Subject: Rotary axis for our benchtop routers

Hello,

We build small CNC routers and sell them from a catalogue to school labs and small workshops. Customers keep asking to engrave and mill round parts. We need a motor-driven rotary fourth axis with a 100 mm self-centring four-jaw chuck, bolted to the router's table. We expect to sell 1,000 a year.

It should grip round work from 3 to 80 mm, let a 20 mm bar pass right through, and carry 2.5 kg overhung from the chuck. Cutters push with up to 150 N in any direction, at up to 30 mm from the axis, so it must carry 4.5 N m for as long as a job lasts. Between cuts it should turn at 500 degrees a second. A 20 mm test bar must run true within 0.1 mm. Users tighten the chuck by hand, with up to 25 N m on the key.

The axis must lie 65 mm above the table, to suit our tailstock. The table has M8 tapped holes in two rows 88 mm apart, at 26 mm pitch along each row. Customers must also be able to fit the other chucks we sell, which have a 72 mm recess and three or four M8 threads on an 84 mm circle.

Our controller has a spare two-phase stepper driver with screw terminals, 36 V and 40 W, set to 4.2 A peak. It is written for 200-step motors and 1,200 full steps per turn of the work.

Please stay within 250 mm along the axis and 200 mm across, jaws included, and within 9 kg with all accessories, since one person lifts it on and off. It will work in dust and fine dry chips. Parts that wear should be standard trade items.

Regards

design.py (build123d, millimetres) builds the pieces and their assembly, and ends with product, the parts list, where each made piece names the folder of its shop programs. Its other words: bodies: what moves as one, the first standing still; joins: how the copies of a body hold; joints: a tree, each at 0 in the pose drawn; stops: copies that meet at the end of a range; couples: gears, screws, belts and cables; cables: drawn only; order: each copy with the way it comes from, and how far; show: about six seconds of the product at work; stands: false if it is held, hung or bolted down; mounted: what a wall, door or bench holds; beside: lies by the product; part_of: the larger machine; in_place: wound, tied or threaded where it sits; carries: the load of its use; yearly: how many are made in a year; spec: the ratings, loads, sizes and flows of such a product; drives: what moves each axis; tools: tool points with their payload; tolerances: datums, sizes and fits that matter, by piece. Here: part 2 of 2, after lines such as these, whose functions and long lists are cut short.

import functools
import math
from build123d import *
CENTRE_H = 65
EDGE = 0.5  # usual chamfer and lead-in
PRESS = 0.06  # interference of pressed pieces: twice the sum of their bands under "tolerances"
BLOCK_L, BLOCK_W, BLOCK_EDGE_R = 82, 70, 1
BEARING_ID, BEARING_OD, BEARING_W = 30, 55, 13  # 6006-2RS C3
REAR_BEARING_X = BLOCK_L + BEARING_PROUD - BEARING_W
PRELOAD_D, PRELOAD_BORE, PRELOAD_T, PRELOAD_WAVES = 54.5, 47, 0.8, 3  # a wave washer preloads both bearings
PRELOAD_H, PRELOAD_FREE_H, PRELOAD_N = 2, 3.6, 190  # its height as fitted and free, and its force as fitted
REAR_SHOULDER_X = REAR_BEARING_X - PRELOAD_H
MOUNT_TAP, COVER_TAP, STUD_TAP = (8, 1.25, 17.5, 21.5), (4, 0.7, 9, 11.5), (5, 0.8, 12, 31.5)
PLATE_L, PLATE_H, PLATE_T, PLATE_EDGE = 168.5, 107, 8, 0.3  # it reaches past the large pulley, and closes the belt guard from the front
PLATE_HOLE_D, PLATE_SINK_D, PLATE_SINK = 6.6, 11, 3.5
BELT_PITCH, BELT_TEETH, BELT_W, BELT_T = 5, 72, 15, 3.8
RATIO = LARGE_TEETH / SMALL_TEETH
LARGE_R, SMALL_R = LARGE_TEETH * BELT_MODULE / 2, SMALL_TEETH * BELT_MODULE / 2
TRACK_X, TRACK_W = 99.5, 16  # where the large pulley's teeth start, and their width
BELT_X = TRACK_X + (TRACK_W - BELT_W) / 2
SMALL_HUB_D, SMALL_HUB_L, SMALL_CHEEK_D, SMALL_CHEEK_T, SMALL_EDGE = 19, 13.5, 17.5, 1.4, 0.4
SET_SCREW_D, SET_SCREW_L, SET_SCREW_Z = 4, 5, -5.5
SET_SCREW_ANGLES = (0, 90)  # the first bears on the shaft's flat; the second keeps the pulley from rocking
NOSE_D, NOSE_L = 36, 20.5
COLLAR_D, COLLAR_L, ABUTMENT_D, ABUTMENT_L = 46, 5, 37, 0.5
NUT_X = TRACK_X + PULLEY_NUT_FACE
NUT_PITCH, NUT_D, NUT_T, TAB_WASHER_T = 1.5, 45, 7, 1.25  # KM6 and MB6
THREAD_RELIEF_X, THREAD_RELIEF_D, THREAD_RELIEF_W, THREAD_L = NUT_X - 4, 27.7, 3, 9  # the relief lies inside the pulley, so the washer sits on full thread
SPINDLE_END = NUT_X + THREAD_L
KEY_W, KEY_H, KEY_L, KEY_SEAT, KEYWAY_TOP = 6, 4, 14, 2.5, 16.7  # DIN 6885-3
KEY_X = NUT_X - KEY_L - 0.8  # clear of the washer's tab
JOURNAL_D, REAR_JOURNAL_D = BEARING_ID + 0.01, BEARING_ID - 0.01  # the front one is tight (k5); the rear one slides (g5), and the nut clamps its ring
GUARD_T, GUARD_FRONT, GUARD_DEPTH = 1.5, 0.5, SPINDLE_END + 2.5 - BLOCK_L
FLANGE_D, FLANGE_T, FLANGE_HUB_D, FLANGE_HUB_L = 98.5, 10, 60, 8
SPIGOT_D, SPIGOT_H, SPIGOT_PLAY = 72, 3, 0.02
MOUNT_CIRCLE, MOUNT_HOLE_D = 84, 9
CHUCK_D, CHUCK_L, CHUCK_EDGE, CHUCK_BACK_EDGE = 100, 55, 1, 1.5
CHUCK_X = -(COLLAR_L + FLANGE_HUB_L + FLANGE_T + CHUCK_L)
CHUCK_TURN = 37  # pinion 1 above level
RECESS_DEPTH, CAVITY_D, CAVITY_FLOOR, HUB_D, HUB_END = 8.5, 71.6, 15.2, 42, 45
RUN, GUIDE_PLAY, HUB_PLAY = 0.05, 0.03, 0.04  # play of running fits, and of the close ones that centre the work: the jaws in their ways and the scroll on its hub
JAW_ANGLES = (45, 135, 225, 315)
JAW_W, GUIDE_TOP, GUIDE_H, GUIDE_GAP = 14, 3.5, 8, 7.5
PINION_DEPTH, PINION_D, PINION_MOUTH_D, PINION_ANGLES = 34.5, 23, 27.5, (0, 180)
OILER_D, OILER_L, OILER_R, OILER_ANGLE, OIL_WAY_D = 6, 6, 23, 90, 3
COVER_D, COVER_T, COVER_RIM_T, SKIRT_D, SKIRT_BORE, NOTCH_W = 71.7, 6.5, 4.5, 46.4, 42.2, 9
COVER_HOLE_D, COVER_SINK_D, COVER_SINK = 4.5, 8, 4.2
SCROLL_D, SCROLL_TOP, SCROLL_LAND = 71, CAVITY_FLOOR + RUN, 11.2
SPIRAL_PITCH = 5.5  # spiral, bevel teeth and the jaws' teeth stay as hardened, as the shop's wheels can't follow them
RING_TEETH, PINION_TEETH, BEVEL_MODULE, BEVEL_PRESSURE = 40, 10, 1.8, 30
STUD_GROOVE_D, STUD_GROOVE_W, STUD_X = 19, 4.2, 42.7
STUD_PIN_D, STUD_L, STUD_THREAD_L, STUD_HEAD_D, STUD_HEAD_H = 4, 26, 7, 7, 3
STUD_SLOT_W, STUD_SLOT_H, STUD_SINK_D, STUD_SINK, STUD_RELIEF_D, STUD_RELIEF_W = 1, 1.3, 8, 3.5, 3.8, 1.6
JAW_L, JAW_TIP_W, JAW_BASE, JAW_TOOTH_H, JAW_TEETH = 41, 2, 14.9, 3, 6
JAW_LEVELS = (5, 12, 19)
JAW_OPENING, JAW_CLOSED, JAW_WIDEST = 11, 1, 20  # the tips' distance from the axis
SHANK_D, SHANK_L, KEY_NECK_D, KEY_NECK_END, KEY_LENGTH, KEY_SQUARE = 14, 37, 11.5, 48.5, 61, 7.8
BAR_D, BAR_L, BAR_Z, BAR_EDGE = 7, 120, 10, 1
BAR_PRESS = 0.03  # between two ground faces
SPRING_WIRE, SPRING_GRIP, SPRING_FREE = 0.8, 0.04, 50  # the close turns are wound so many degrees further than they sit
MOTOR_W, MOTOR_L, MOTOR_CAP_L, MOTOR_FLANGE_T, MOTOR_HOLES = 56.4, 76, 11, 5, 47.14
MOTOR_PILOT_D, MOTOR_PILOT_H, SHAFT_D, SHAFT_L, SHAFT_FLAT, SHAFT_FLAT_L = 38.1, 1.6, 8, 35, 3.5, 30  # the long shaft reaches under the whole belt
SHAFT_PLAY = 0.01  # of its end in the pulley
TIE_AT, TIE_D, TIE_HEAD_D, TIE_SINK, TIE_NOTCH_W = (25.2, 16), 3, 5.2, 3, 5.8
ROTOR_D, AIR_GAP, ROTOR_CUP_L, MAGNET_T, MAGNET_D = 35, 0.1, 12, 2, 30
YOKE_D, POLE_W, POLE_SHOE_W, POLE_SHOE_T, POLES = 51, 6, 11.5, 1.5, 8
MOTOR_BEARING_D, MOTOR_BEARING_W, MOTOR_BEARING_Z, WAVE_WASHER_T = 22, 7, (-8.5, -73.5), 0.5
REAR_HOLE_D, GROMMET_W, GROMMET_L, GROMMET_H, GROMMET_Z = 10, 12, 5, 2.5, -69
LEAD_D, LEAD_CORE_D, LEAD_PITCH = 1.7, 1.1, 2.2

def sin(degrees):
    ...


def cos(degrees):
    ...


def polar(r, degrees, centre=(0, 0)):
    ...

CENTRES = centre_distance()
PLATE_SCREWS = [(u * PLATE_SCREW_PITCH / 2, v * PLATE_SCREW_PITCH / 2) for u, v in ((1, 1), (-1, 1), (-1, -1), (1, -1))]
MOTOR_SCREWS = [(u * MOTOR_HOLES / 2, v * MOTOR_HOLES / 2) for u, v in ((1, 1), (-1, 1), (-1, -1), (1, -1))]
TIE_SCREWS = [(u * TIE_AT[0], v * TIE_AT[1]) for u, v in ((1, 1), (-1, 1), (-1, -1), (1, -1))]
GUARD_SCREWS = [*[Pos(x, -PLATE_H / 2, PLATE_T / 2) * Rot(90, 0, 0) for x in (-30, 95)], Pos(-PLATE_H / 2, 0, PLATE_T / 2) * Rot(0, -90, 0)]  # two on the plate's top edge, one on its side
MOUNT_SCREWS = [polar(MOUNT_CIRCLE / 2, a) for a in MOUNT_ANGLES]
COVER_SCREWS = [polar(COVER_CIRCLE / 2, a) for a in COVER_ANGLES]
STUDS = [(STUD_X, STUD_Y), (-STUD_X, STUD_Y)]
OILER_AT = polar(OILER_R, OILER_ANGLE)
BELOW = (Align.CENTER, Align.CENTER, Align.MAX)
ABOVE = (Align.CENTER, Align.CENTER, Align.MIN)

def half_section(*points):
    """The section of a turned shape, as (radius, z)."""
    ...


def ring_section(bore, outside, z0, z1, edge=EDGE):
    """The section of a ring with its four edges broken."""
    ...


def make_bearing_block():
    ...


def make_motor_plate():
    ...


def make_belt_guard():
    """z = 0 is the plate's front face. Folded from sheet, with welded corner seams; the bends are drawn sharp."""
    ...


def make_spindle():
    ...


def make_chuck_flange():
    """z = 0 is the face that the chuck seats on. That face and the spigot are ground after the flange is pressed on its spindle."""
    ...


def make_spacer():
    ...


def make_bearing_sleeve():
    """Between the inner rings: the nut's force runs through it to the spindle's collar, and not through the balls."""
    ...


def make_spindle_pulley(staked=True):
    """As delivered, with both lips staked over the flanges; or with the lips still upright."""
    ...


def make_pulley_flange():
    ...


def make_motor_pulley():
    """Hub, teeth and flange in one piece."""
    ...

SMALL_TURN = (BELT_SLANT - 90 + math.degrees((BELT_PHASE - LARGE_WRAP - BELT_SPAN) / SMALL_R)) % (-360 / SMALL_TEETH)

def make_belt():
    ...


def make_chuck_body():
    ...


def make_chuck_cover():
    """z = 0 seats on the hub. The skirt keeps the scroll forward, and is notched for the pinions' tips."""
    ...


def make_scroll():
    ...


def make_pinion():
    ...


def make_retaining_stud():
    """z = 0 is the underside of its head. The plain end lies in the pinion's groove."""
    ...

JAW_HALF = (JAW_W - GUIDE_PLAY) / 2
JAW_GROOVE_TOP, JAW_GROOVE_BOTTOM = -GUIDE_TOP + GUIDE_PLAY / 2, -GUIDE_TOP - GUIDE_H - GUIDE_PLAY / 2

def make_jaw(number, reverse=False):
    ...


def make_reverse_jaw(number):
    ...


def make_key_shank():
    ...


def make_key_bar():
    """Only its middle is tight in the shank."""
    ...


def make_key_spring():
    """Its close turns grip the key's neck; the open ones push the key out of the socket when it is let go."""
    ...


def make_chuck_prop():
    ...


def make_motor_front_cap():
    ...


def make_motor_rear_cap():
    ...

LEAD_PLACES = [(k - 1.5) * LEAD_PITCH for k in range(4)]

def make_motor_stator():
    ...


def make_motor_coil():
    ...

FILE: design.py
def make_motor_rotor():
    """The shaft with two pairs of cups, and a magnet between each pair; the cups' fine teeth are left off"""
    stack = 2 * ROTOR_CUP_L + MAGNET_T
    with BuildPart() as rotor:
        Cylinder((SHAFT_D - SHAFT_PLAY) / 2, SHAFT_L, align=ABOVE)
        chamfer(rotor.edges().sort_by(Axis.Z)[-1], SMALL_EDGE)
        Cylinder(SHAFT_D / 2, MOTOR_L - 1, align=BELOW)
        with Locations((SHAFT_FLAT, 0, SHAFT_L)):
            Box(SHAFT_D, SHAFT_D, SHAFT_FLAT_L, align=(Align.MIN, Align.CENTER, Align.MAX), mode=Mode.SUBTRACT)
        with Locations(*[(0, 0, -MOTOR_L / 2 + side * (stack + 1) / 2) for side in (-1, 1)]):
            Cylinder(MAGNET_D / 2, stack)
            with Locations(*[(0, 0, side * (ROTOR_CUP_L + MAGNET_T) / 2) for side in (-1, 1)]):
                Cylinder(ROTOR_D / 2, ROTOR_CUP_L)
        with Locations((0, 0, MOTOR_BEARING_Z[0])):
            Cylinder(REAR_HOLE_D / 2 + EDGE, MOTOR_BEARING_Z[0] - MOTOR_BEARING_Z[1] - MOTOR_BEARING_W, align=BELOW)
    return rotor.part


def make_motor_tie_screw():
    with BuildPart() as screw:
        Cylinder(TIE_HEAD_D / 2, 2.2, align=ABOVE)
        fillet(screw.edges().sort_by(Axis.Z)[-1], 1.2)
        Cylinder(TIE_D / 2, MOTOR_L - TIE_SINK - EDGE, align=BELOW)
        with Locations((0, 0, 2.2)):
            Box(3, 0.7, 1.2, align=BELOW, mode=Mode.SUBTRACT)
            Box(0.7, 3, 1.2, align=BELOW, mode=Mode.SUBTRACT)
    return screw.part


def make_motor_grommet():
    with BuildPart() as grommet:
        with BuildSketch(Plane.XZ.offset(-MOTOR_W / 2 - GROMMET_H)):
            Rectangle(GROMMET_W, GROMMET_L)
            with Locations(*[(x, 0) for x in LEAD_PLACES]):
                Circle(LEAD_D / 2, mode=Mode.SUBTRACT)
        extrude(amount=GROMMET_H + (MOTOR_W - YOKE_D) / 2)
    return grommet.part


# ---------------------------------------------------------------- bought: standard parts


def make_washer(bore, outside, thickness):
    """The motor's wave washer, drawn flat"""
    with BuildPart() as washer:
        Cylinder(outside / 2, thickness, align=ABOVE)
        Hole(bore / 2)
    return washer.part


def make_preload_washer():
    """A wave washer as fitted: its crests bear on the bearing's outer ring, and its troughs on the block's shoulder."""
    swing, steps = (PRELOAD_H - PRELOAD_T) / 2, 8
    with BuildPart() as wave:
        for k in range(steps + 1):
            with BuildSketch(Plane.XZ.rotated((0, 0, 180 / PRELOAD_WAVES * k / steps))):
                with Locations((PRELOAD_BORE / 2, swing * (1 - cos(180 * k / steps)))):
                    Rectangle((PRELOAD_D - PRELOAD_BORE) / 2, PRELOAD_T, align=Align.MIN)
        loft()
        mirror(about=Plane.XZ)
    with BuildPart() as washer:
        with PolarLocations(0, PRELOAD_WAVES):
            add(wave.part)
    return washer.part


def make_bearing_inner(bore, outside, width, balls):
    """The inner ring of a deep-groove bearing; its balls are drawn as part of it, without their cage"""
    depth = (outside - bore) / 2
    with BuildPart() as ring:
        revolve(ring_section(bore, bore + 0.64 * depth, 0, width, 0.04 * depth), Axis.Z)
        with Locations((0, 0, width / 2)):
            with PolarLocations((bore + depth) / 2, balls):
                Sphere(0.28 * depth, rotation=(0, 90, 0))
    return ring.part


def make_bearing_outer(bore, outside, width):
    """The outer ring with its raceway and both seals."""
    depth = (outside - bore) / 2
    lip, land, seal = bore / 2 + 0.32 * depth + RUN, outside / 2 - 0.32 * depth, width / 8
    with BuildPart() as ring:
        revolve(ring_section(2 * land, outside, 0, width, 0.04 * depth), Axis.Z)
        with Locations((0, 0, width / 2)):
            Torus((bore + depth) / 2, 0.28 * depth + 0.03, mode=Mode.SUBTRACT)
        for z in (seal / 2, width - 1.5 * seal):
            revolve(half_section((lip, z), (land + seal / 2, z), (land + seal / 2, z + seal), (lip, z + seal)), Axis.Z)
    return ring.part


def make_screw(d, length, head_d=0, head_h=0, key=0, button=False):
    """A socket screw; without a head, a set screw. z = 0 is the underside of the head, or the set screw's socket end."""
    tip = min(0.12 * d, 0.6)
    with BuildPart() as screw:
        revolve(half_section((0, 0), (d / 2, 0), (d / 2, tip - length), (d / 2 - tip, -length), (0, -length)), Axis.Z)
        if button:
            with BuildSketch(Plane.XZ):
                with BuildLine():
                    Polyline((0.7 * key, head_h), (0, head_h), (0, 0), (head_d / 2, 0), (head_d / 2, 0.15 * head_h))
                    RadiusArc((head_d / 2, 0.15 * head_h), (0.7 * key, head_h), -0.55 * head_d)
                make_face()
            revolve(axis=Axis.Z)
        elif head_d:
            revolve(half_section((0, 0), (head_d / 2, 0), (head_d / 2, 0.9 * head_h), (head_d / 2 - 0.1 * head_h, head_h), (0, head_h)), Axis.Z)
        with BuildSketch(Plane.XY.offset(head_h)):
            RegularPolygon(key / 2, 6, major_radius=False)
        extrude(amount=-0.55 * (head_h or d), mode=Mode.SUBTRACT)
    return screw.part


NUT_SLOT_W, NUT_SLOT_DEPTH, NUT_FACE_D = 5, 2, 38


def make_locknut():
    with BuildPart() as nut:
        revolve(half_section((BEARING_ID / 2, 0), (NUT_FACE_D / 2, 0), (NUT_D / 2, 1.6), (NUT_D / 2, NUT_T - EDGE), (NUT_D / 2 - EDGE, NUT_T), (BEARING_ID / 2, NUT_T)), Axis.Z)
        with PolarLocations(NUT_D / 2, 4):
            Box(2 * NUT_SLOT_DEPTH, NUT_SLOT_W, 2 * NUT_T, mode=Mode.SUBTRACT)
    return nut.part


def make_tab_washer():
    """One tab lies in the spindle's keyway, and one is bent up into a slot of the nut."""
    with BuildPart() as washer:
        with BuildSketch():
            Circle(NUT_FACE_D / 2)
            with PolarLocations(0, 13, start_angle=180):
                Rectangle(NUT_D / 2 - EDGE, NUT_SLOT_W - EDGE, align=(Align.MIN, Align.CENTER))
            Circle(BEARING_ID / 2 + 0.1, mode=Mode.SUBTRACT)
            with Locations((BEARING_ID / 2, 0)):
                Rectangle(2 * KEY_SEAT - 0.2, NUT_SLOT_W)
        extrude(amount=TAB_WASHER_T)
        with Locations((EDGE - NUT_D / 2, 0)):
            Box(TAB_WASHER_T, NUT_SLOT_W - EDGE, NUT_T - 2, align=(Align.MIN, Align.CENTER, Align.MIN))
    return washer.part


def make_parallel_key():
    with BuildPart() as key:
        with BuildSketch(Plane.YZ):
            SlotOverall(KEY_L, KEY_W, rotation=90)
        extrude(amount=KEY_H)
    return key.part


def make_oiler():
    """Shell and ball as one, without the spring"""
    with BuildPart() as oiler:
        revolve(half_section((1.2, 0), ((OILER_D + PRESS) / 2, 0), ((OILER_D + PRESS) / 2, EDGE - OILER_L), (OILER_D / 2 - EDGE, -OILER_L), (1.2, -OILER_L)), Axis.Z)
        with Locations((0, 0, -1.5)):
            Sphere(1.5)
    return oiler.part


# ---------------------------------------------------------------- places


def on_spindle(x, turn=0):
    """Z along the spindle, X toward the motor, Y down."""
    return Plane((x, 0, CENTRE_H), x_dir=(0, -1, 0), z_dir=(1, 0, 0)).location * Rot(0, 0, turn)


def on_motor(x, turn=0):
    return on_spindle(x) * Pos(CENTRES, 0, 0) * Rot(0, 0, turn)


def turning(x):
    return on_spindle(x, -CHUCK_TURN)


FLIP = Rot(180, 0, 0)
CHUCK = turning(CHUCK_X) * FLIP
MOTOR = on_motor(BLOCK_L)
PINIONS = [CHUCK * Pos(0, 0, -PINION_DEPTH) * Rot(0, 0, a) * Rot(0, -90, 0) * Rot(180, 0, 0) for a in PINION_ANGLES]
JAWS = [CHUCK * Rot(0, 0, a) * Pos(JAW_OPENING, 0, 0) for a in JAW_ANGLES]
SET_SCREWS = [on_motor(BELT_X + SET_SCREW_Z, SMALL_TURN + a) * Rot(0, 90, 0) * Pos(0, 0, seat + SET_SCREW_L) for a, seat in zip(SET_SCREW_ANGLES, (SHAFT_FLAT, (SHAFT_D - SHAFT_PLAY) / 2))]


def lying(x, y, heading, side=1):
    """A jaw on its side, its tip at x, y and its length along the heading."""
    return Pos(x, y, JAW_HALF) * Rot(0, 0, heading) * Rot(90 * side, 0, 0)


LOOSE_JAWS = [lying(-45.5, -171.5, 91), lying(-108.5, -116.5, 97), lying(-49, -102, 96), lying(-85.5, -143, 185, -1)]
KEY_AT, KEY_HEADING = (-88, -119), 6.5
KEY_ROLL = math.degrees(math.asin((SHANK_D - BAR_D + RUN) / (BAR_L - 2 * BAR_EDGE)))  # one end of the bar lies on the floor
CHUCK_KEY = Pos(*KEY_AT, SHANK_D / 2) * Rot(0, 0, KEY_HEADING) * Rot(0, 90, 0) * Rot(0, 0, 90 + KEY_ROLL)

# ---------------------------------------------------------------- motor leads

HANK_CORNER, HANK_BEND_R, HANK_LEGS = (56, -114), 23, (18, 36)  # the hank lies along x, bends, and runs in under the motor
HANK_R, WRAP_R, WRAP_PITCH, WRAP_TURNS = 5.8, 7.8, 17, 3
HANK_L = sum(HANK_LEGS) + HANK_BEND_R * math.pi / 2
STRIPPED_L = 7
LEADS = {  # colour: the way from the grommet to the hank, and from the hank to the free end
    "red": ([(2, -89, 21), (-3, -99, 13), (0, -107, 10), (11, -113, 10)], [(96, -61, 4), (108, -63, 1), (122, -71, 1), (133, -81, 1)]),
    "green": ([(4, -88, 19), (2, -98, 9), (6, -108, 3), (13, -117, 3)], [(96, -58, 6), (108, -60, 1), (122, -67, 1), (133, -76, 1)]),
    "yellow": ([(2, -85, 22), (1, -95, 13), (6, -106, 8), (14, -116, 6)], [(96, -69, 4), (110, -77, 1), (123, -100, 1), (121, -121, 1)]),
    "blue": ([(5, -83, 20), (3, -92, 10), (7, -102, 4), (14, -112, 3)], [(96, -72, 2), (110, -81, 1), (118, -98, 1), (114, -118, 1)]),
}


def on_hank(s, r, angle):
    """The point s along the hank and r from its middle."""
    bent = min(max(s - HANK_LEGS[0], 0), HANK_BEND_R * math.pi / 2)
    heading = math.degrees(bent / HANK_BEND_R)
    beside = polar(HANK_BEND_R - r * cos(angle), heading - 90, HANK_CORNER)
    return Vector(*polar(s - HANK_LEGS[0] - bent, heading, beside), WRAP_R + LEAD_D / 2 + r * sin(angle))


def lead(number, colour):
    """One lead: out of the grommet, folded four times into the hank, wound round it, and out to its tinned end."""
    before, after = LEADS[colour]
    strands = [(HANK_R, 45 * number + turn) for turn in (0, 180, 22.5, 202.5)] + [(WRAP_R, 45 * number + 22.5)]
    exit_at = [(MOTOR * Pos(-LEAD_PLACES[number], y, GROMMET_Z)).position for y in (YOKE_D / 2, MOTOR_W / 2, MOTOR_W / 2 + GROMMET_H + 1)]
    points = exit_at + [Vector(p) for p in before]
    for k, ((r, angle), (next_r, next_angle)) in enumerate(zip(strands, strands[1:])):
        first, last = 2 * number, HANK_L - 2 * number - 8 * (k > 1)
        way = -1 if k % 2 else 1
        run = [first + (last - first) * i / 8 for i in range(9)][::way]
        points += [on_hank(s, r, angle) for s in run]
        a, b = points[-1], on_hank(run[-1], next_r, next_angle)
        ahead = (on_hank(run[-1] + way, 0, 0) - on_hank(run[-1], 0, 0)).normalized() * (b - a).length / 2
        points += [(a + b) / 2 + (a - b) / 2 * cos(t) + ahead * sin(t) for t in (45, 90, 135)]
    points += [on_hank(2 * number + WRAP_PITCH * i / 6 + 4 * (i > 0), WRAP_R, strands[-1][1] - 60 * i + 45 * (i > 0)) for i in range(6 * WRAP_TURNS + 3)]
    points += [on_hank(HANK_L - 12, WRAP_R + 1, 180 + 15 * number - 10)] + [Vector(p) for p in after]
    ways = [((b - p).normalized() + (p - a).normalized()).normalized() for a, p, b in zip(points, points[1:], points[2:])]
    ways = [(points[1] - points[0]).normalized(), *ways, (points[-1] - points[-2]).normalized()]
    through = [["frame", xyz(p), xyz(w)] for p, w in zip(points, ways)]
    tip = ["frame", xyz(points[-1] + ways[-1] * STRIPPED_L), xyz(ways[-1])]
    return [{"d": LEAD_D, "finish": f"{colour} plastic", "through": through}, {"d": LEAD_CORE_D, "finish": "tin", "through": [through[-1], tip]}]


def xyz(vector):
    return [round(v, 4) for v in vector]


if __name__ == "__main__":
    bearing_inner, bearing_outer = make_bearing_inner(BEARING_ID, BEARING_OD, BEARING_W, 11), make_bearing_outer(BEARING_ID, BEARING_OD, BEARING_W)
    motor_inner, motor_outer = make_bearing_inner(SHAFT_D, MOTOR_BEARING_D, MOTOR_BEARING_W, 7), make_bearing_outer(SHAFT_D, MOTOR_BEARING_D, MOTOR_BEARING_W)
    pinion, stud, cheek, coil, tie_screw = make_pinion(), make_retaining_stud(), make_pulley_flange(), make_motor_coil(), make_motor_tie_screw()
    chuck_screw, plate_screw, cover_screw = make_screw(8, 25, 13, 8, 6), make_screw(6, 16, 10, 6, 5), make_screw(4, 10, 7, 4, 3)
    motor_screw, set_screw = make_screw(5, 16, 9.5, 2.75, 3, button=True), make_screw(SET_SCREW_D, SET_SCREW_L, key=2)
    guard_screw = make_screw(3, 6, 5.7, 1.65, 2, button=True)
    assembly = Compound(children=[
        on_spindle(0) * make_bearing_block(),  # Bearing block-1
        on_spindle(BLOCK_L) * make_motor_plate(),  # Motor plate-1
        *[on_spindle(BLOCK_L + PLATE_T - PLATE_SINK) * Pos(x, y) * plate_screw for x, y in PLATE_SCREWS],  # Plate screw, thread lock
        *[on_spindle(x) * bearing_outer for x in (0, REAR_BEARING_X)],  # Bearing outer ring
        *[on_spindle(x) * bearing_inner for x in (0, REAR_BEARING_X)],  # Bearing inner ring
        on_spindle(REAR_SHOULDER_X) * make_preload_washer(),  # Preload washer-1
        turning(0) * make_spindle(),  # Spindle-1
        turning(BEARING_W) * make_bearing_sleeve(),  # Bearing sleeve-1
        CHUCK * Pos(0, 0, -CHUCK_L) * make_chuck_flange(),  # Chuck flange-1
        turning(REAR_BEARING_X + BEARING_W) * make_spacer(),  # Spacer-1
        turning(KEY_X + KEY_L / 2) * Pos(BEARING_ID / 2 - KEY_SEAT, 0, 0) * make_parallel_key(),  # Parallel key-1
        turning(TRACK_X) * make_spindle_pulley(),  # Spindle pulley-1
        turning(TRACK_X) * FLIP * cheek,  # Pulley flange-1
        turning(TRACK_X + TRACK_W) * cheek,  # Pulley flange-2
        turning(NUT_X) * make_tab_washer(),  # Tab washer-1
        turning(NUT_X + TAB_WASHER_T) * make_locknut(),  # Locknut-1
        on_spindle(BELT_X) * make_belt(),  # Belt-1
        on_motor(BELT_X, SMALL_TURN) * make_motor_pulley(),  # Motor pulley-1
        *[place * set_screw for place in SET_SCREWS],  # Set screw, thread lock
        MOTOR * make_motor_front_cap(),  # Motor front cap-1
        MOTOR * make_motor_stator(),  # Motor stator-1
        MOTOR * make_motor_rear_cap(),  # Motor rear cap-1
        MOTOR * Rot(0, 0, SMALL_TURN) * make_motor_rotor(),  # Motor rotor-1
        *[MOTOR * Pos(0, 0, -MOTOR_L / 2) * Rot(0, 0, k * 360 / POLES) * coil for k in range(POLES)],  # Motor coil
        *[MOTOR * Pos(0, 0, z) * motor_outer for z in MOTOR_BEARING_Z],  # Motor bearing outer ring
        *[MOTOR * Pos(0, 0, z) * motor_inner for z in MOTOR_BEARING_Z],  # Motor bearing inner ring
        MOTOR * Pos(0, 0, MOTOR_BEARING_Z[1] - WAVE_WASHER_T) * make_washer(17, MOTOR_BEARING_D - 0.4, WAVE_WASHER_T),  # Motor wave washer-1
        *[MOTOR * Pos(x, y, -TIE_SINK) * tie_screw for x, y in TIE_SCREWS],  # Motor tie screw
        MOTOR * Pos(0, 0, GROMMET_Z) * make_motor_grommet(),  # Motor grommet-1
        *[MOTOR * Pos(x, y, PLATE_T) * motor_screw for x, y in MOTOR_SCREWS],  # Motor screw, thread lock
        on_spindle(BLOCK_L) * make_belt_guard(),  # Belt guard-1
        *[on_spindle(BLOCK_L) * place * Pos(0, 0, GUARD_T) * guard_screw for place in GUARD_SCREWS],  # Guard screw, thread lock
        CHUCK * make_chuck_body(),  # Chuck body-1
        CHUCK * Pos(*OILER_AT) * make_oiler(),  # Oiler-1
        CHUCK * Pos(0, 0, -SCROLL_TOP) * make_scroll(),  # Scroll-1
        *[place * pinion for place in PINIONS],  # Pinion
        *[CHUCK * Pos(x, y, STUD_SINK - CHUCK_L) * FLIP * stud for x, y in STUDS],  # Retaining stud
        CHUCK * Pos(0, 0, -HUB_END) * make_chuck_cover(),  # Chuck cover-1
        *[CHUCK * Pos(x, y, COVER_SINK - COVER_T - HUB_END) * FLIP * cover_screw for x, y in COVER_SCREWS],  # Cover screw, thread lock
        *[CHUCK * Pos(x, y, -CHUCK_L - FLANGE_T) * FLIP * chuck_screw for x, y in MOUNT_SCREWS],  # Chuck screw, thread lock
        JAWS[0] * make_jaw(1),  # Jaw 1-1
        JAWS[1] * make_jaw(2),  # Jaw 2-1
        JAWS[2] * make_jaw(3),  # Jaw 3-1
        JAWS[3] * make_jaw(4),  # Jaw 4-1
        LOOSE_JAWS[0] * make_reverse_jaw(1),  # Reverse jaw 1-1
        LOOSE_JAWS[1] * make_reverse_jaw(2),  # Reverse jaw 2-1
        LOOSE_JAWS[2] * make_reverse_jaw(3),  # Reverse jaw 3-1
        LOOSE_JAWS[3] * make_reverse_jaw(4),  # Reverse jaw 4-1
        CHUCK_KEY * make_key_shank(),  # Key shank-1
        CHUCK_KEY * Pos(0, 0, BAR_Z) * Rot(0, 90, 0) * make_key_bar(),  # Key bar-1
        CHUCK_KEY * Pos(0, 0, SHANK_L + SPRING_WIRE / 2) * make_key_spring(),  # Key spring-1
        Pos(0, -150, 0) * make_chuck_prop(),  # Chuck prop-1
    ])

# ---------------------------------------------------------------- product

STEPPER = "stepper motor NEMA 23, 57 x 76, 1.89 N m, 4.2 A, 1.8 degrees, shaft 8 x 35 with a flat, flange tapped M5, with four leads"
BEARING = "deep-groove ball bearing 6006-2RS C3, 30 x 55 x 13"
HOLDING_TORQUE, MOTOR_RPM = 1.89, 500  # with 4.2 A in both phases at once
STALL_TORQUE = HOLDING_TORQUE / math.sqrt(2)  # on a microstepping driver at 4.2 A peak, 3 A rms
BELT_PULL, MESH_SHARE = 268, 0.4  # N, the lasting pull of a 15 mm 5M belt, and the share of it that three teeth in mesh carry
KEY_TORQUE = 25  # N m, both hands on the key's bar: about 10 kN of grip in all
PAYLOAD_KG = 2.5
JAW_TRAVEL = [JAW_CLOSED - JAW_OPENING, JAW_WIDEST - JAW_OPENING]
KEY_TURN = 360 / SPIRAL_PITCH * RING_TEETH / PINION_TEETH  # degrees of the key for a millimetre of the jaws
NUMBERS = range(1, len(JAW_ANGLES) + 1)
ALONG, BACK, UP = [1, 0, 0], [-1, 0, 0], [0, 0, 1]


def copies(name, count):
    return [f"{name}-{k + 1}" for k in range(count)]


def made(name, material, finish, **more):
    return {name: {"folder": name.lower().replace(" ", "_"), "material": material, "finish": finish, **more}}


def in_motor(name, material, finish, grams, **more):
    return {name: {"bought": STEPPER, "material": material, "finish": finish, "grams": grams, **more}}


def thread(d, pitch, at, z0, z1, male=False):
    return {"male": male, "d": d, "pitch": pitch, "from": [*at, z0], "to": [*at, z1]}


def band(at, size):
    return {"at": list(at), "size": size}


def guide_face(at):
    """A ground face of the jaws' guides."""
    return {"at": xyz(at), "place": GUIDE_PLAY / 4}


def put(names, way, travel):
    return {"put": names if isinstance(names, list) else [names], "from": xyz(way), "travel": travel}


MOTOR_FIXED = ["Motor front cap-1", "Motor stator-1", "Motor rear cap-1", *copies("Motor coil", POLES), *copies("Motor bearing outer ring", 2),
               "Motor wave washer-1", *copies("Motor tie screw", 4), "Motor grommet-1"]
MOTOR_TURNING = ["Motor rotor-1", *copies("Motor bearing inner ring", 2)]
SET_SCREW_NAMES = copies("Set screw, thread lock", len(SET_SCREWS))
INNER_MOTOR_SCREWS, OUTER_MOTOR_SCREWS = ([name for name, (x, _) in zip(copies("Motor screw, thread lock", 4), MOTOR_SCREWS) if x * side > 0] for side in (-1, 1))
CHUCK_KEY_PARTS = ["Key shank-1", "Key bar-1", "Key spring-1"]
REVERSE_JAWS = [f"Reverse jaw {n}-1" for n in NUMBERS]

product = {
    "name": "CNC rotary fourth axis with 100 mm four-jaw chuck",
    "yearly": 1000,
    "pieces": {
        **made("Bearing block", "aluminium 6061-T6", "anodised aluminium"),
        **made("Motor plate", "aluminium 6061-T6", "anodised aluminium"),
        **made("Belt guard", "aluminium 5052-H32", "black paint"),
        **made("Spindle", "steel C45", "steel", threads=[thread(BEARING_ID, NUT_PITCH, (0, 0), THREAD_RELIEF_X + THREAD_RELIEF_W, SPINDLE_END, male=True)]),
        **made("Chuck flange", "steel C45", "polished steel"),
        **made("Spacer", "free-cutting steel 11SMnPb30", "steel"),
        **made("Bearing sleeve", "steel C45", "steel"),
        **made("Spindle pulley", "aluminium 6061-T6", "aluminium", set=True),
        **made("Pulley flange", "aluminium 5052-H32", "aluminium"),
        **made("Motor pulley", "free-cutting steel 11SMnPb30", "blackened steel"),
        **made("Chuck body", "cast iron", "polished steel", threads=[thread(*STUD_TAP[:2], at, STUD_SINK - CHUCK_L, STUD_TAP[2] - CHUCK_L) for at in STUDS]),
        **made("Chuck cover", "cast iron", "steel"),
        **made("Scroll", "case-hardening steel 16MnCr5", "steel"),
        **made("Pinion", "case-hardening steel 16MnCr5", "steel"),
        **made("Retaining stud", "steel C45", "blackened steel", threads=[thread(*STUD_TAP[:2], (0, 0), -STUD_RELIEF_W, -STUD_THREAD_L, male=True)]),
        **{k: v for kind in ("Jaw", "Reverse jaw") for n in NUMBERS for k, v in made(f"{kind} {n}", "case-hardening steel 16MnCr5", "steel").items()},
        **made("Key shank", "alloy steel 42CrMo4", "blackened steel"),
        **made("Key bar", "steel C45", "blackened steel"),
        **made("Key spring", "spring steel", "blackened steel", flexible=True),
        **made("Chuck prop", "aluminium 6061-T6", "aluminium"),
        **in_motor("Motor front cap", "aluminium A380", "aluminium", 60, threads=[thread(5, 0.8, at, 0, -MOTOR_FLANGE_T) for at in MOTOR_SCREWS]),
        **in_motor("Motor stator", "electrical steel M400-50A", "black paint", 500),
        **in_motor("Motor rear cap", "aluminium A380", "aluminium", 45),
        **in_motor("Motor rotor", "steel", "steel", 370),
        **in_motor("Motor coil", "copper", "copper", 11),
        **in_motor("Motor bearing outer ring", "steel", "steel", 7),
        **in_motor("Motor bearing inner ring", "steel", "steel", 5),
        **in_motor("Motor wave washer", "spring steel", "steel", 0.5),
        **in_motor("Motor tie screw", "steel", "zinc steel", 4),
        **in_motor("Motor grommet", "rubber", "black rubber", 0.5),
        "Belt": {"bought": "toothed belt HTD 360-5M-15, 5 mm pitch, 72 teeth, 15 mm wide", "material": "rubber", "finish": "black rubber", "grams": 20},
        "Bearing outer ring": {"bought": BEARING, "material": "steel", "finish": "steel", "grams": 56},
        "Bearing inner ring": {"bought": BEARING, "material": "steel", "finish": "steel", "grams": 60},
        "Preload washer": {"bought": f"wave spring washer for 6006 bearings, {PRELOAD_D} x {PRELOAD_BORE} x {PRELOAD_T}, {PRELOAD_FREE_H} high free, {PRELOAD_N} N at {PRELOAD_H}",
                           "material": "spring steel", "finish": "blackened steel", "grams": 3},
        "Locknut": {"bought": "locknut KM6, M30 x 1.5", "material": "steel", "finish": "blackened steel", "grams": 43, "threads": [thread(BEARING_ID, NUT_PITCH, (0, 0), 0, NUT_T)]},
        "Tab washer": {"bought": "tab washer MB6", "material": "steel", "finish": "steel", "grams": 7},
        "Parallel key": {"bought": "parallel key DIN 6885-3, 6 x 4 x 14", "material": "steel", "finish": "steel", "grams": 2},
        "Oiler": {"bought": "ball oiler DIN 3410 F, 6 x 6", "material": "brass", "finish": "brass", "grams": 1},
        "Chuck screw, thread lock": {"bought": "ISO4762 M8x25", "finish": "blackened steel"},
        "Plate screw, thread lock": {"bought": "ISO4762 M6x16", "finish": "blackened steel"},
        "Cover screw, thread lock": {"bought": "ISO4762 M4x10", "finish": "blackened steel"},
        "Motor screw, thread lock": {"bought": "ISO7380 M5x16", "finish": "blackened steel"},
        "Guard screw, thread lock": {"bought": "ISO7380 M3x6", "finish": "blackened steel"},
        "Set screw, thread lock": {"bought": "ISO4026 M4x5", "finish": "blackened steel"},
    },
    "bodies": {
        "frame": ["Bearing block-1"],
        "spindle": ["Spindle-1", "Chuck flange-1", *copies("Bearing inner ring", 2), "Bearing sleeve-1", "Spacer-1", "Parallel key-1", "Spindle pulley-1", *copies("Pulley flange", 2),
                    "Tab washer-1", "Locknut-1", "Chuck body-1", "Oiler-1", *copies("Retaining stud", 2), "Chuck cover-1",
                    *copies("Cover screw, thread lock", 3), *copies("Chuck screw, thread lock", 3)],
        "rotor": [*MOTOR_TURNING, "Motor pulley-1", *SET_SCREW_NAMES],
        "scroll": ["Scroll-1"],
        "pinion 1": ["Pinion-1"],
        "pinion 2": ["Pinion-2"],
        **{f"jaw {n}": [f"Jaw {n}-1"] for n in NUMBERS},
    },
    "joins": [
        ["Bearing outer ring-1", "Bearing block-1", "press"],
        ["Bearing inner ring-1", "Spindle-1", "press"],
        ["Chuck flange-1", "Spindle-1", "press"],
        *[["Spindle pulley-1", flange, "stake"] for flange in copies("Pulley flange", 2)],
        ["Oiler-1", "Chuck body-1", "press"],
        ["Key bar-1", "Key shank-1", "press"],
        ["Key spring-1", "Key shank-1", "clamp"],  # no screw: the close turns grip by their own spring
    ],
    "joints": [
        {"name": "spindle", "type": "hinge", "on": "frame", "moves": "spindle", "at": [BLOCK_L / 2, 0, CENTRE_H], "axis": ALONG},
        {"name": "motor", "type": "hinge", "on": "frame", "moves": "rotor", "at": xyz(MOTOR.position), "axis": ALONG},
        # The key lies beside the unit; this joint is the pinion that it turns when it is set in the socket
        {"name": "key", "type": "hinge", "on": "spindle", "moves": "pinion 1", "at": xyz((PINIONS[0] * Pos(0, 0, STUD_X)).position), "axis": xyz(Plane(PINIONS[0]).z_dir),
         "range": [mm * KEY_TURN for mm in JAW_TRAVEL]},
        {"name": "second pinion", "type": "hinge", "on": "spindle", "moves": "pinion 2", "at": xyz((PINIONS[1] * Pos(0, 0, STUD_X)).position), "axis": xyz(Plane(PINIONS[1]).z_dir)},
        {"name": "scroll", "type": "hinge", "on": "spindle", "moves": "scroll", "at": [CHUCK_X + SCROLL_TOP + SCROLL_LAND / 2, 0, CENTRE_H], "axis": ALONG},
        # Closed, the jaws meet each other. Outward there is no stop: past the gripping range they wind right out, to be changed for the reverse set
        *[{"name": f"jaw {n}", "type": "slide", "on": "spindle", "moves": f"jaw {n}", "at": xyz((place * Pos(JAW_L / 2, 0, -GUIDE_TOP)).position), "axis": xyz(Plane(place).x_dir),
           "range": JAW_TRAVEL} for n, place in zip(NUMBERS, JAWS)],
    ],
    "stops": [{"joint": "key", "at": JAW_TRAVEL[0] * KEY_TURN, "between": ["Jaw 1-1", "Jaw 2-1"]}],
    "couples": [
        {"follows": "motor", "drive": "spindle", "ratio": RATIO, "between": ["Motor pulley-1", "Spindle pulley-1"], "belt": "Belt-1"},
        {"follows": "scroll", "drive": "key", "ratio": PINION_TEETH / RING_TEETH, "between": ["Scroll-1", "Pinion-1"]},
        {"follows": "second pinion", "drive": "scroll", "ratio": RING_TEETH / PINION_TEETH, "between": ["Pinion-2", "Scroll-1"]},
        *[{"follows": f"jaw {n}", "drive": "scroll", "ratio": SPIRAL_PITCH / 360, "between": [f"Jaw {n}-1", "Scroll-1"]} for n in NUMBERS],
    ],
    "drives": [{"joint": "spindle", "by": ["Motor stator-1", "Motor rotor-1"], "rated": round(BELT_PULL * MESH_SHARE * LARGE_R / 1000, 1),
                "peak": round(STALL_TORQUE * RATIO, 1), "speed": MOTOR_RPM * 6 / RATIO, "brake": False}],
    "tools": [{"on": "Chuck body-1", "at": [CHUCK_X - JAW_LEVELS[-1], 0, CENTRE_H], "payload_kg": PAYLOAD_KG}],
    # Supply: one rail, 24 to 48 V DC from the host machine, into its two-phase microstepping driver, set to 4.2 A peak (3 A rms); the host's stop button cuts that rail.
    # Motor phase A: driver A+ and A-, by the red and green leads (0.75 mm2). Phase B: B+ and B-, by the yellow and blue leads.
    # The unit has no brake, encoder, sensor, board or plug: its leads end tinned, for the driver's screw terminals.
    "cables": [cable for number, colour in enumerate(LEADS) for cable in lead(number, colour)],
    "order": [
        put("Bearing block-1", UP, 10),
        put(["Bearing outer ring-1", "Bearing inner ring-1"], BACK, 20),  # pressed in by its outer ring
        {"group": "chuck", "steps": [
            put("Chuck body-1", UP, 10),
            put("Oiler-1", BACK, 10),
            *[put(f"Jaw {n}-1", Plane(place).x_dir, 45) for n, place in zip(NUMBERS, JAWS)],
            put("Scroll-1", ALONG, 45),
            *[put(name, Plane(place).z_dir, 40) for name, place in zip(copies("Pinion", 2), PINIONS)],
            put(copies("Retaining stud", 2), ALONG, 35),
            put("Chuck cover-1", ALONG, 35),
            put(copies("Cover screw, thread lock", 3), ALONG, 25),
        ]},
        {"group": "spindle", "steps": [
            put("Spindle-1", UP, 10),
            put("Chuck flange-1", BACK, 25),
            put("@chuck", BACK, 15),  # once the flange is ground true to the journals
            put(copies("Chuck screw, thread lock", 3), ALONG, 30),  # then both sets of jaws are ground in place
        ]},
        # The rear journal slides through the front bearing. The spindle is drawn the last 12 mm by its own thread, against a tube that
        # bears on the inner ring from the empty rear seat, so that neither balls nor chuck take the force.
        put("@spindle", BACK, 125),
        put("Bearing sleeve-1", ALONG, 110),
        put("Preload washer-1", ALONG, 55),
        put(["Bearing outer ring-2", "Bearing inner ring-2"], ALONG, 55),  # both rings slide in by hand
        put("Motor plate-1", ALONG, 45),
        put(copies("Plate screw, thread lock", 4), ALONG, 25),
        put("Spacer-1", ALONG, 40),
        put("Parallel key-1", Plane(turning(0)).x_dir, 10),
        {"group": "large pulley", "steps": [put("Spindle pulley-1", UP, 10), put("Pulley flange-1", BACK, 10), put("Pulley flange-2", ALONG, 10)]},
        put("@large pulley", ALONG, 30),
        put("Tab washer-1", ALONG, 15),
        put("Locknut-1", ALONG, 15),  # 40 N m clamps pulley, spacer, inner rings and sleeve against the collar; then one tab is bent into it
        {"group": "motor", "steps": [
            put(MOTOR_FIXED + MOTOR_TURNING, UP, 10),
            put("Motor pulley-1", ALONG, 40),
            *[put(name, Plane(place).z_dir, 10) for name, place in zip(SET_SCREW_NAMES, SET_SCREWS)],
        ]},
        put("@motor", BACK, 40),
        put(INNER_MOTOR_SCREWS, ALONG, 20),  # snug, so that the motor still slides
        # With the motor slid in, the endless belt passes the flanges. The motor is drawn out with 100 N by a spring balance, and the outer screws lock it.
        # The inner screws' axes pass just outside the belt's back: a straight 3 mm key bows it 1.5 mm, with about 8 N, and tightens them.
        {"put": ["Belt-1"], "in_place": "wound"},
        put(OUTER_MOTOR_SCREWS, ALONG, 20),
        put("Belt guard-1", ALONG, 45),
        *[put(name, Plane(on_spindle(BLOCK_L) * place).z_dir, 15) for name, place in zip(copies("Guard screw, thread lock", len(GUARD_SCREWS)), GUARD_SCREWS)],
        put(REVERSE_JAWS, UP, 30),
        put("Chuck prop-1", UP, 30),
        {"group": "chuck key", "steps": [put("Key shank-1", UP, 10), put("Key bar-1", Plane(CHUCK_KEY).x_dir, 70), put("Key spring-1", Plane(CHUCK_KEY).z_dir, 30)]},
        put("@chuck key", UP, 30),
    ],
    "show": [
        {"move": {"key": 6 * KEY_TURN}, "seconds": 1},
        {"move": {"key": -5 * KEY_TURN}, "seconds": 1.5},
        {"move": {"spindle": 90}, "seconds": 0.6},
        {"move": {"spindle": 180}, "seconds": 0.6},
        {"move": {"spindle": 720}, "seconds": 2.5, "steady": True},
    ],
    "stands": False,
    "mounted": ["Bearing block-1"],  # by six M8 bolts of the host's table; unbolted, the chuck's overhang tips it at about 7 degrees, so the prop goes under the chuck
    "part_of": "CNC router",
    "beside": REVERSE_JAWS + CHUCK_KEY_PARTS + ["Chuck prop-1"],
    "carries": [{"on": [f"Jaw {n}-1" for n in NUMBERS], "newtons": round(PAYLOAD_KG * 9.81)}],

    "tolerances": {
        "Bearing block": {"features": [band((0, 0, BEARING_W / 2), [-0.01, 0.02]), band((0, 0, REAR_BEARING_X + BEARING_W / 2), "H7")]},
        "Spindle": {"features": [band(((NOSE_D + PRESS) / 2, 0, -COLLAR_L - NOSE_L / 2), "h5"), band((JOURNAL_D / 2, 0, BEARING_W / 2), "h5"),
                                 band((REAR_JOURNAL_D / 2, 0, REAR_BEARING_X + BEARING_W / 2), "h5")]},
        "Chuck flange": {"features": [band(((SPIGOT_D - SPIGOT_PLAY) / 2, 0, SPIGOT_H / 2), "h5"), band((NOSE_D / 2, 0, -FLANGE_T), "H6")]},
        "Chuck body": {"features": [band((0, SPIGOT_D / 2, SPIGOT_H / 2 - CHUCK_L), "H6"), band((0, (HUB_D - HUB_PLAY) / 2, -SCROLL_TOP - SCROLL_LAND / 2), [-0.015, 0.015]),
                                    *[guide_face((*polar((JAW_W + GUIDE_GAP) / 4, a + 90, polar(MOUNT_CIRCLE / 2, a)), z)) for a in JAW_ANGLES for z in (-GUIDE_TOP, -GUIDE_TOP - GUIDE_H)]]},
        "Scroll": {"features": [band((0, HUB_D / 2, -SCROLL_LAND / 2), "H6")]},
        **{f"{kind} {n}": {"features": [guide_face((JAW_L / 2, (JAW_W + GUIDE_GAP) / 4, z)) for z in (JAW_GROOVE_TOP, JAW_GROOVE_BOTTOM)]} for kind in ("Jaw", "Reverse jaw") for n in NUMBERS},
        "Motor pulley": {"features": [band((0, 0, BELT_W / 2), "H7")]},
        "Key shank": {"features": [band((0, BAR_D / 2, BAR_Z), "H6")]},
        "Key bar": {"features": [band(((BAR_D + BAR_PRESS) / 2, 0, 0), "h5")]},
    },
    "spec": {"grams": 8200, "volts": 36, "watts": 40, "mates": [["Motor plate-1", "NEMA 23"], ["Chuck flange-1", f"PCD {MOUNT_CIRCLE}"]],
             "loads": [{"joint": "spindle", "newton_metres": round(HOLDING_TORQUE * RATIO, 1)}, {"joint": "key", "newton_metres": KEY_TORQUE}]},
}
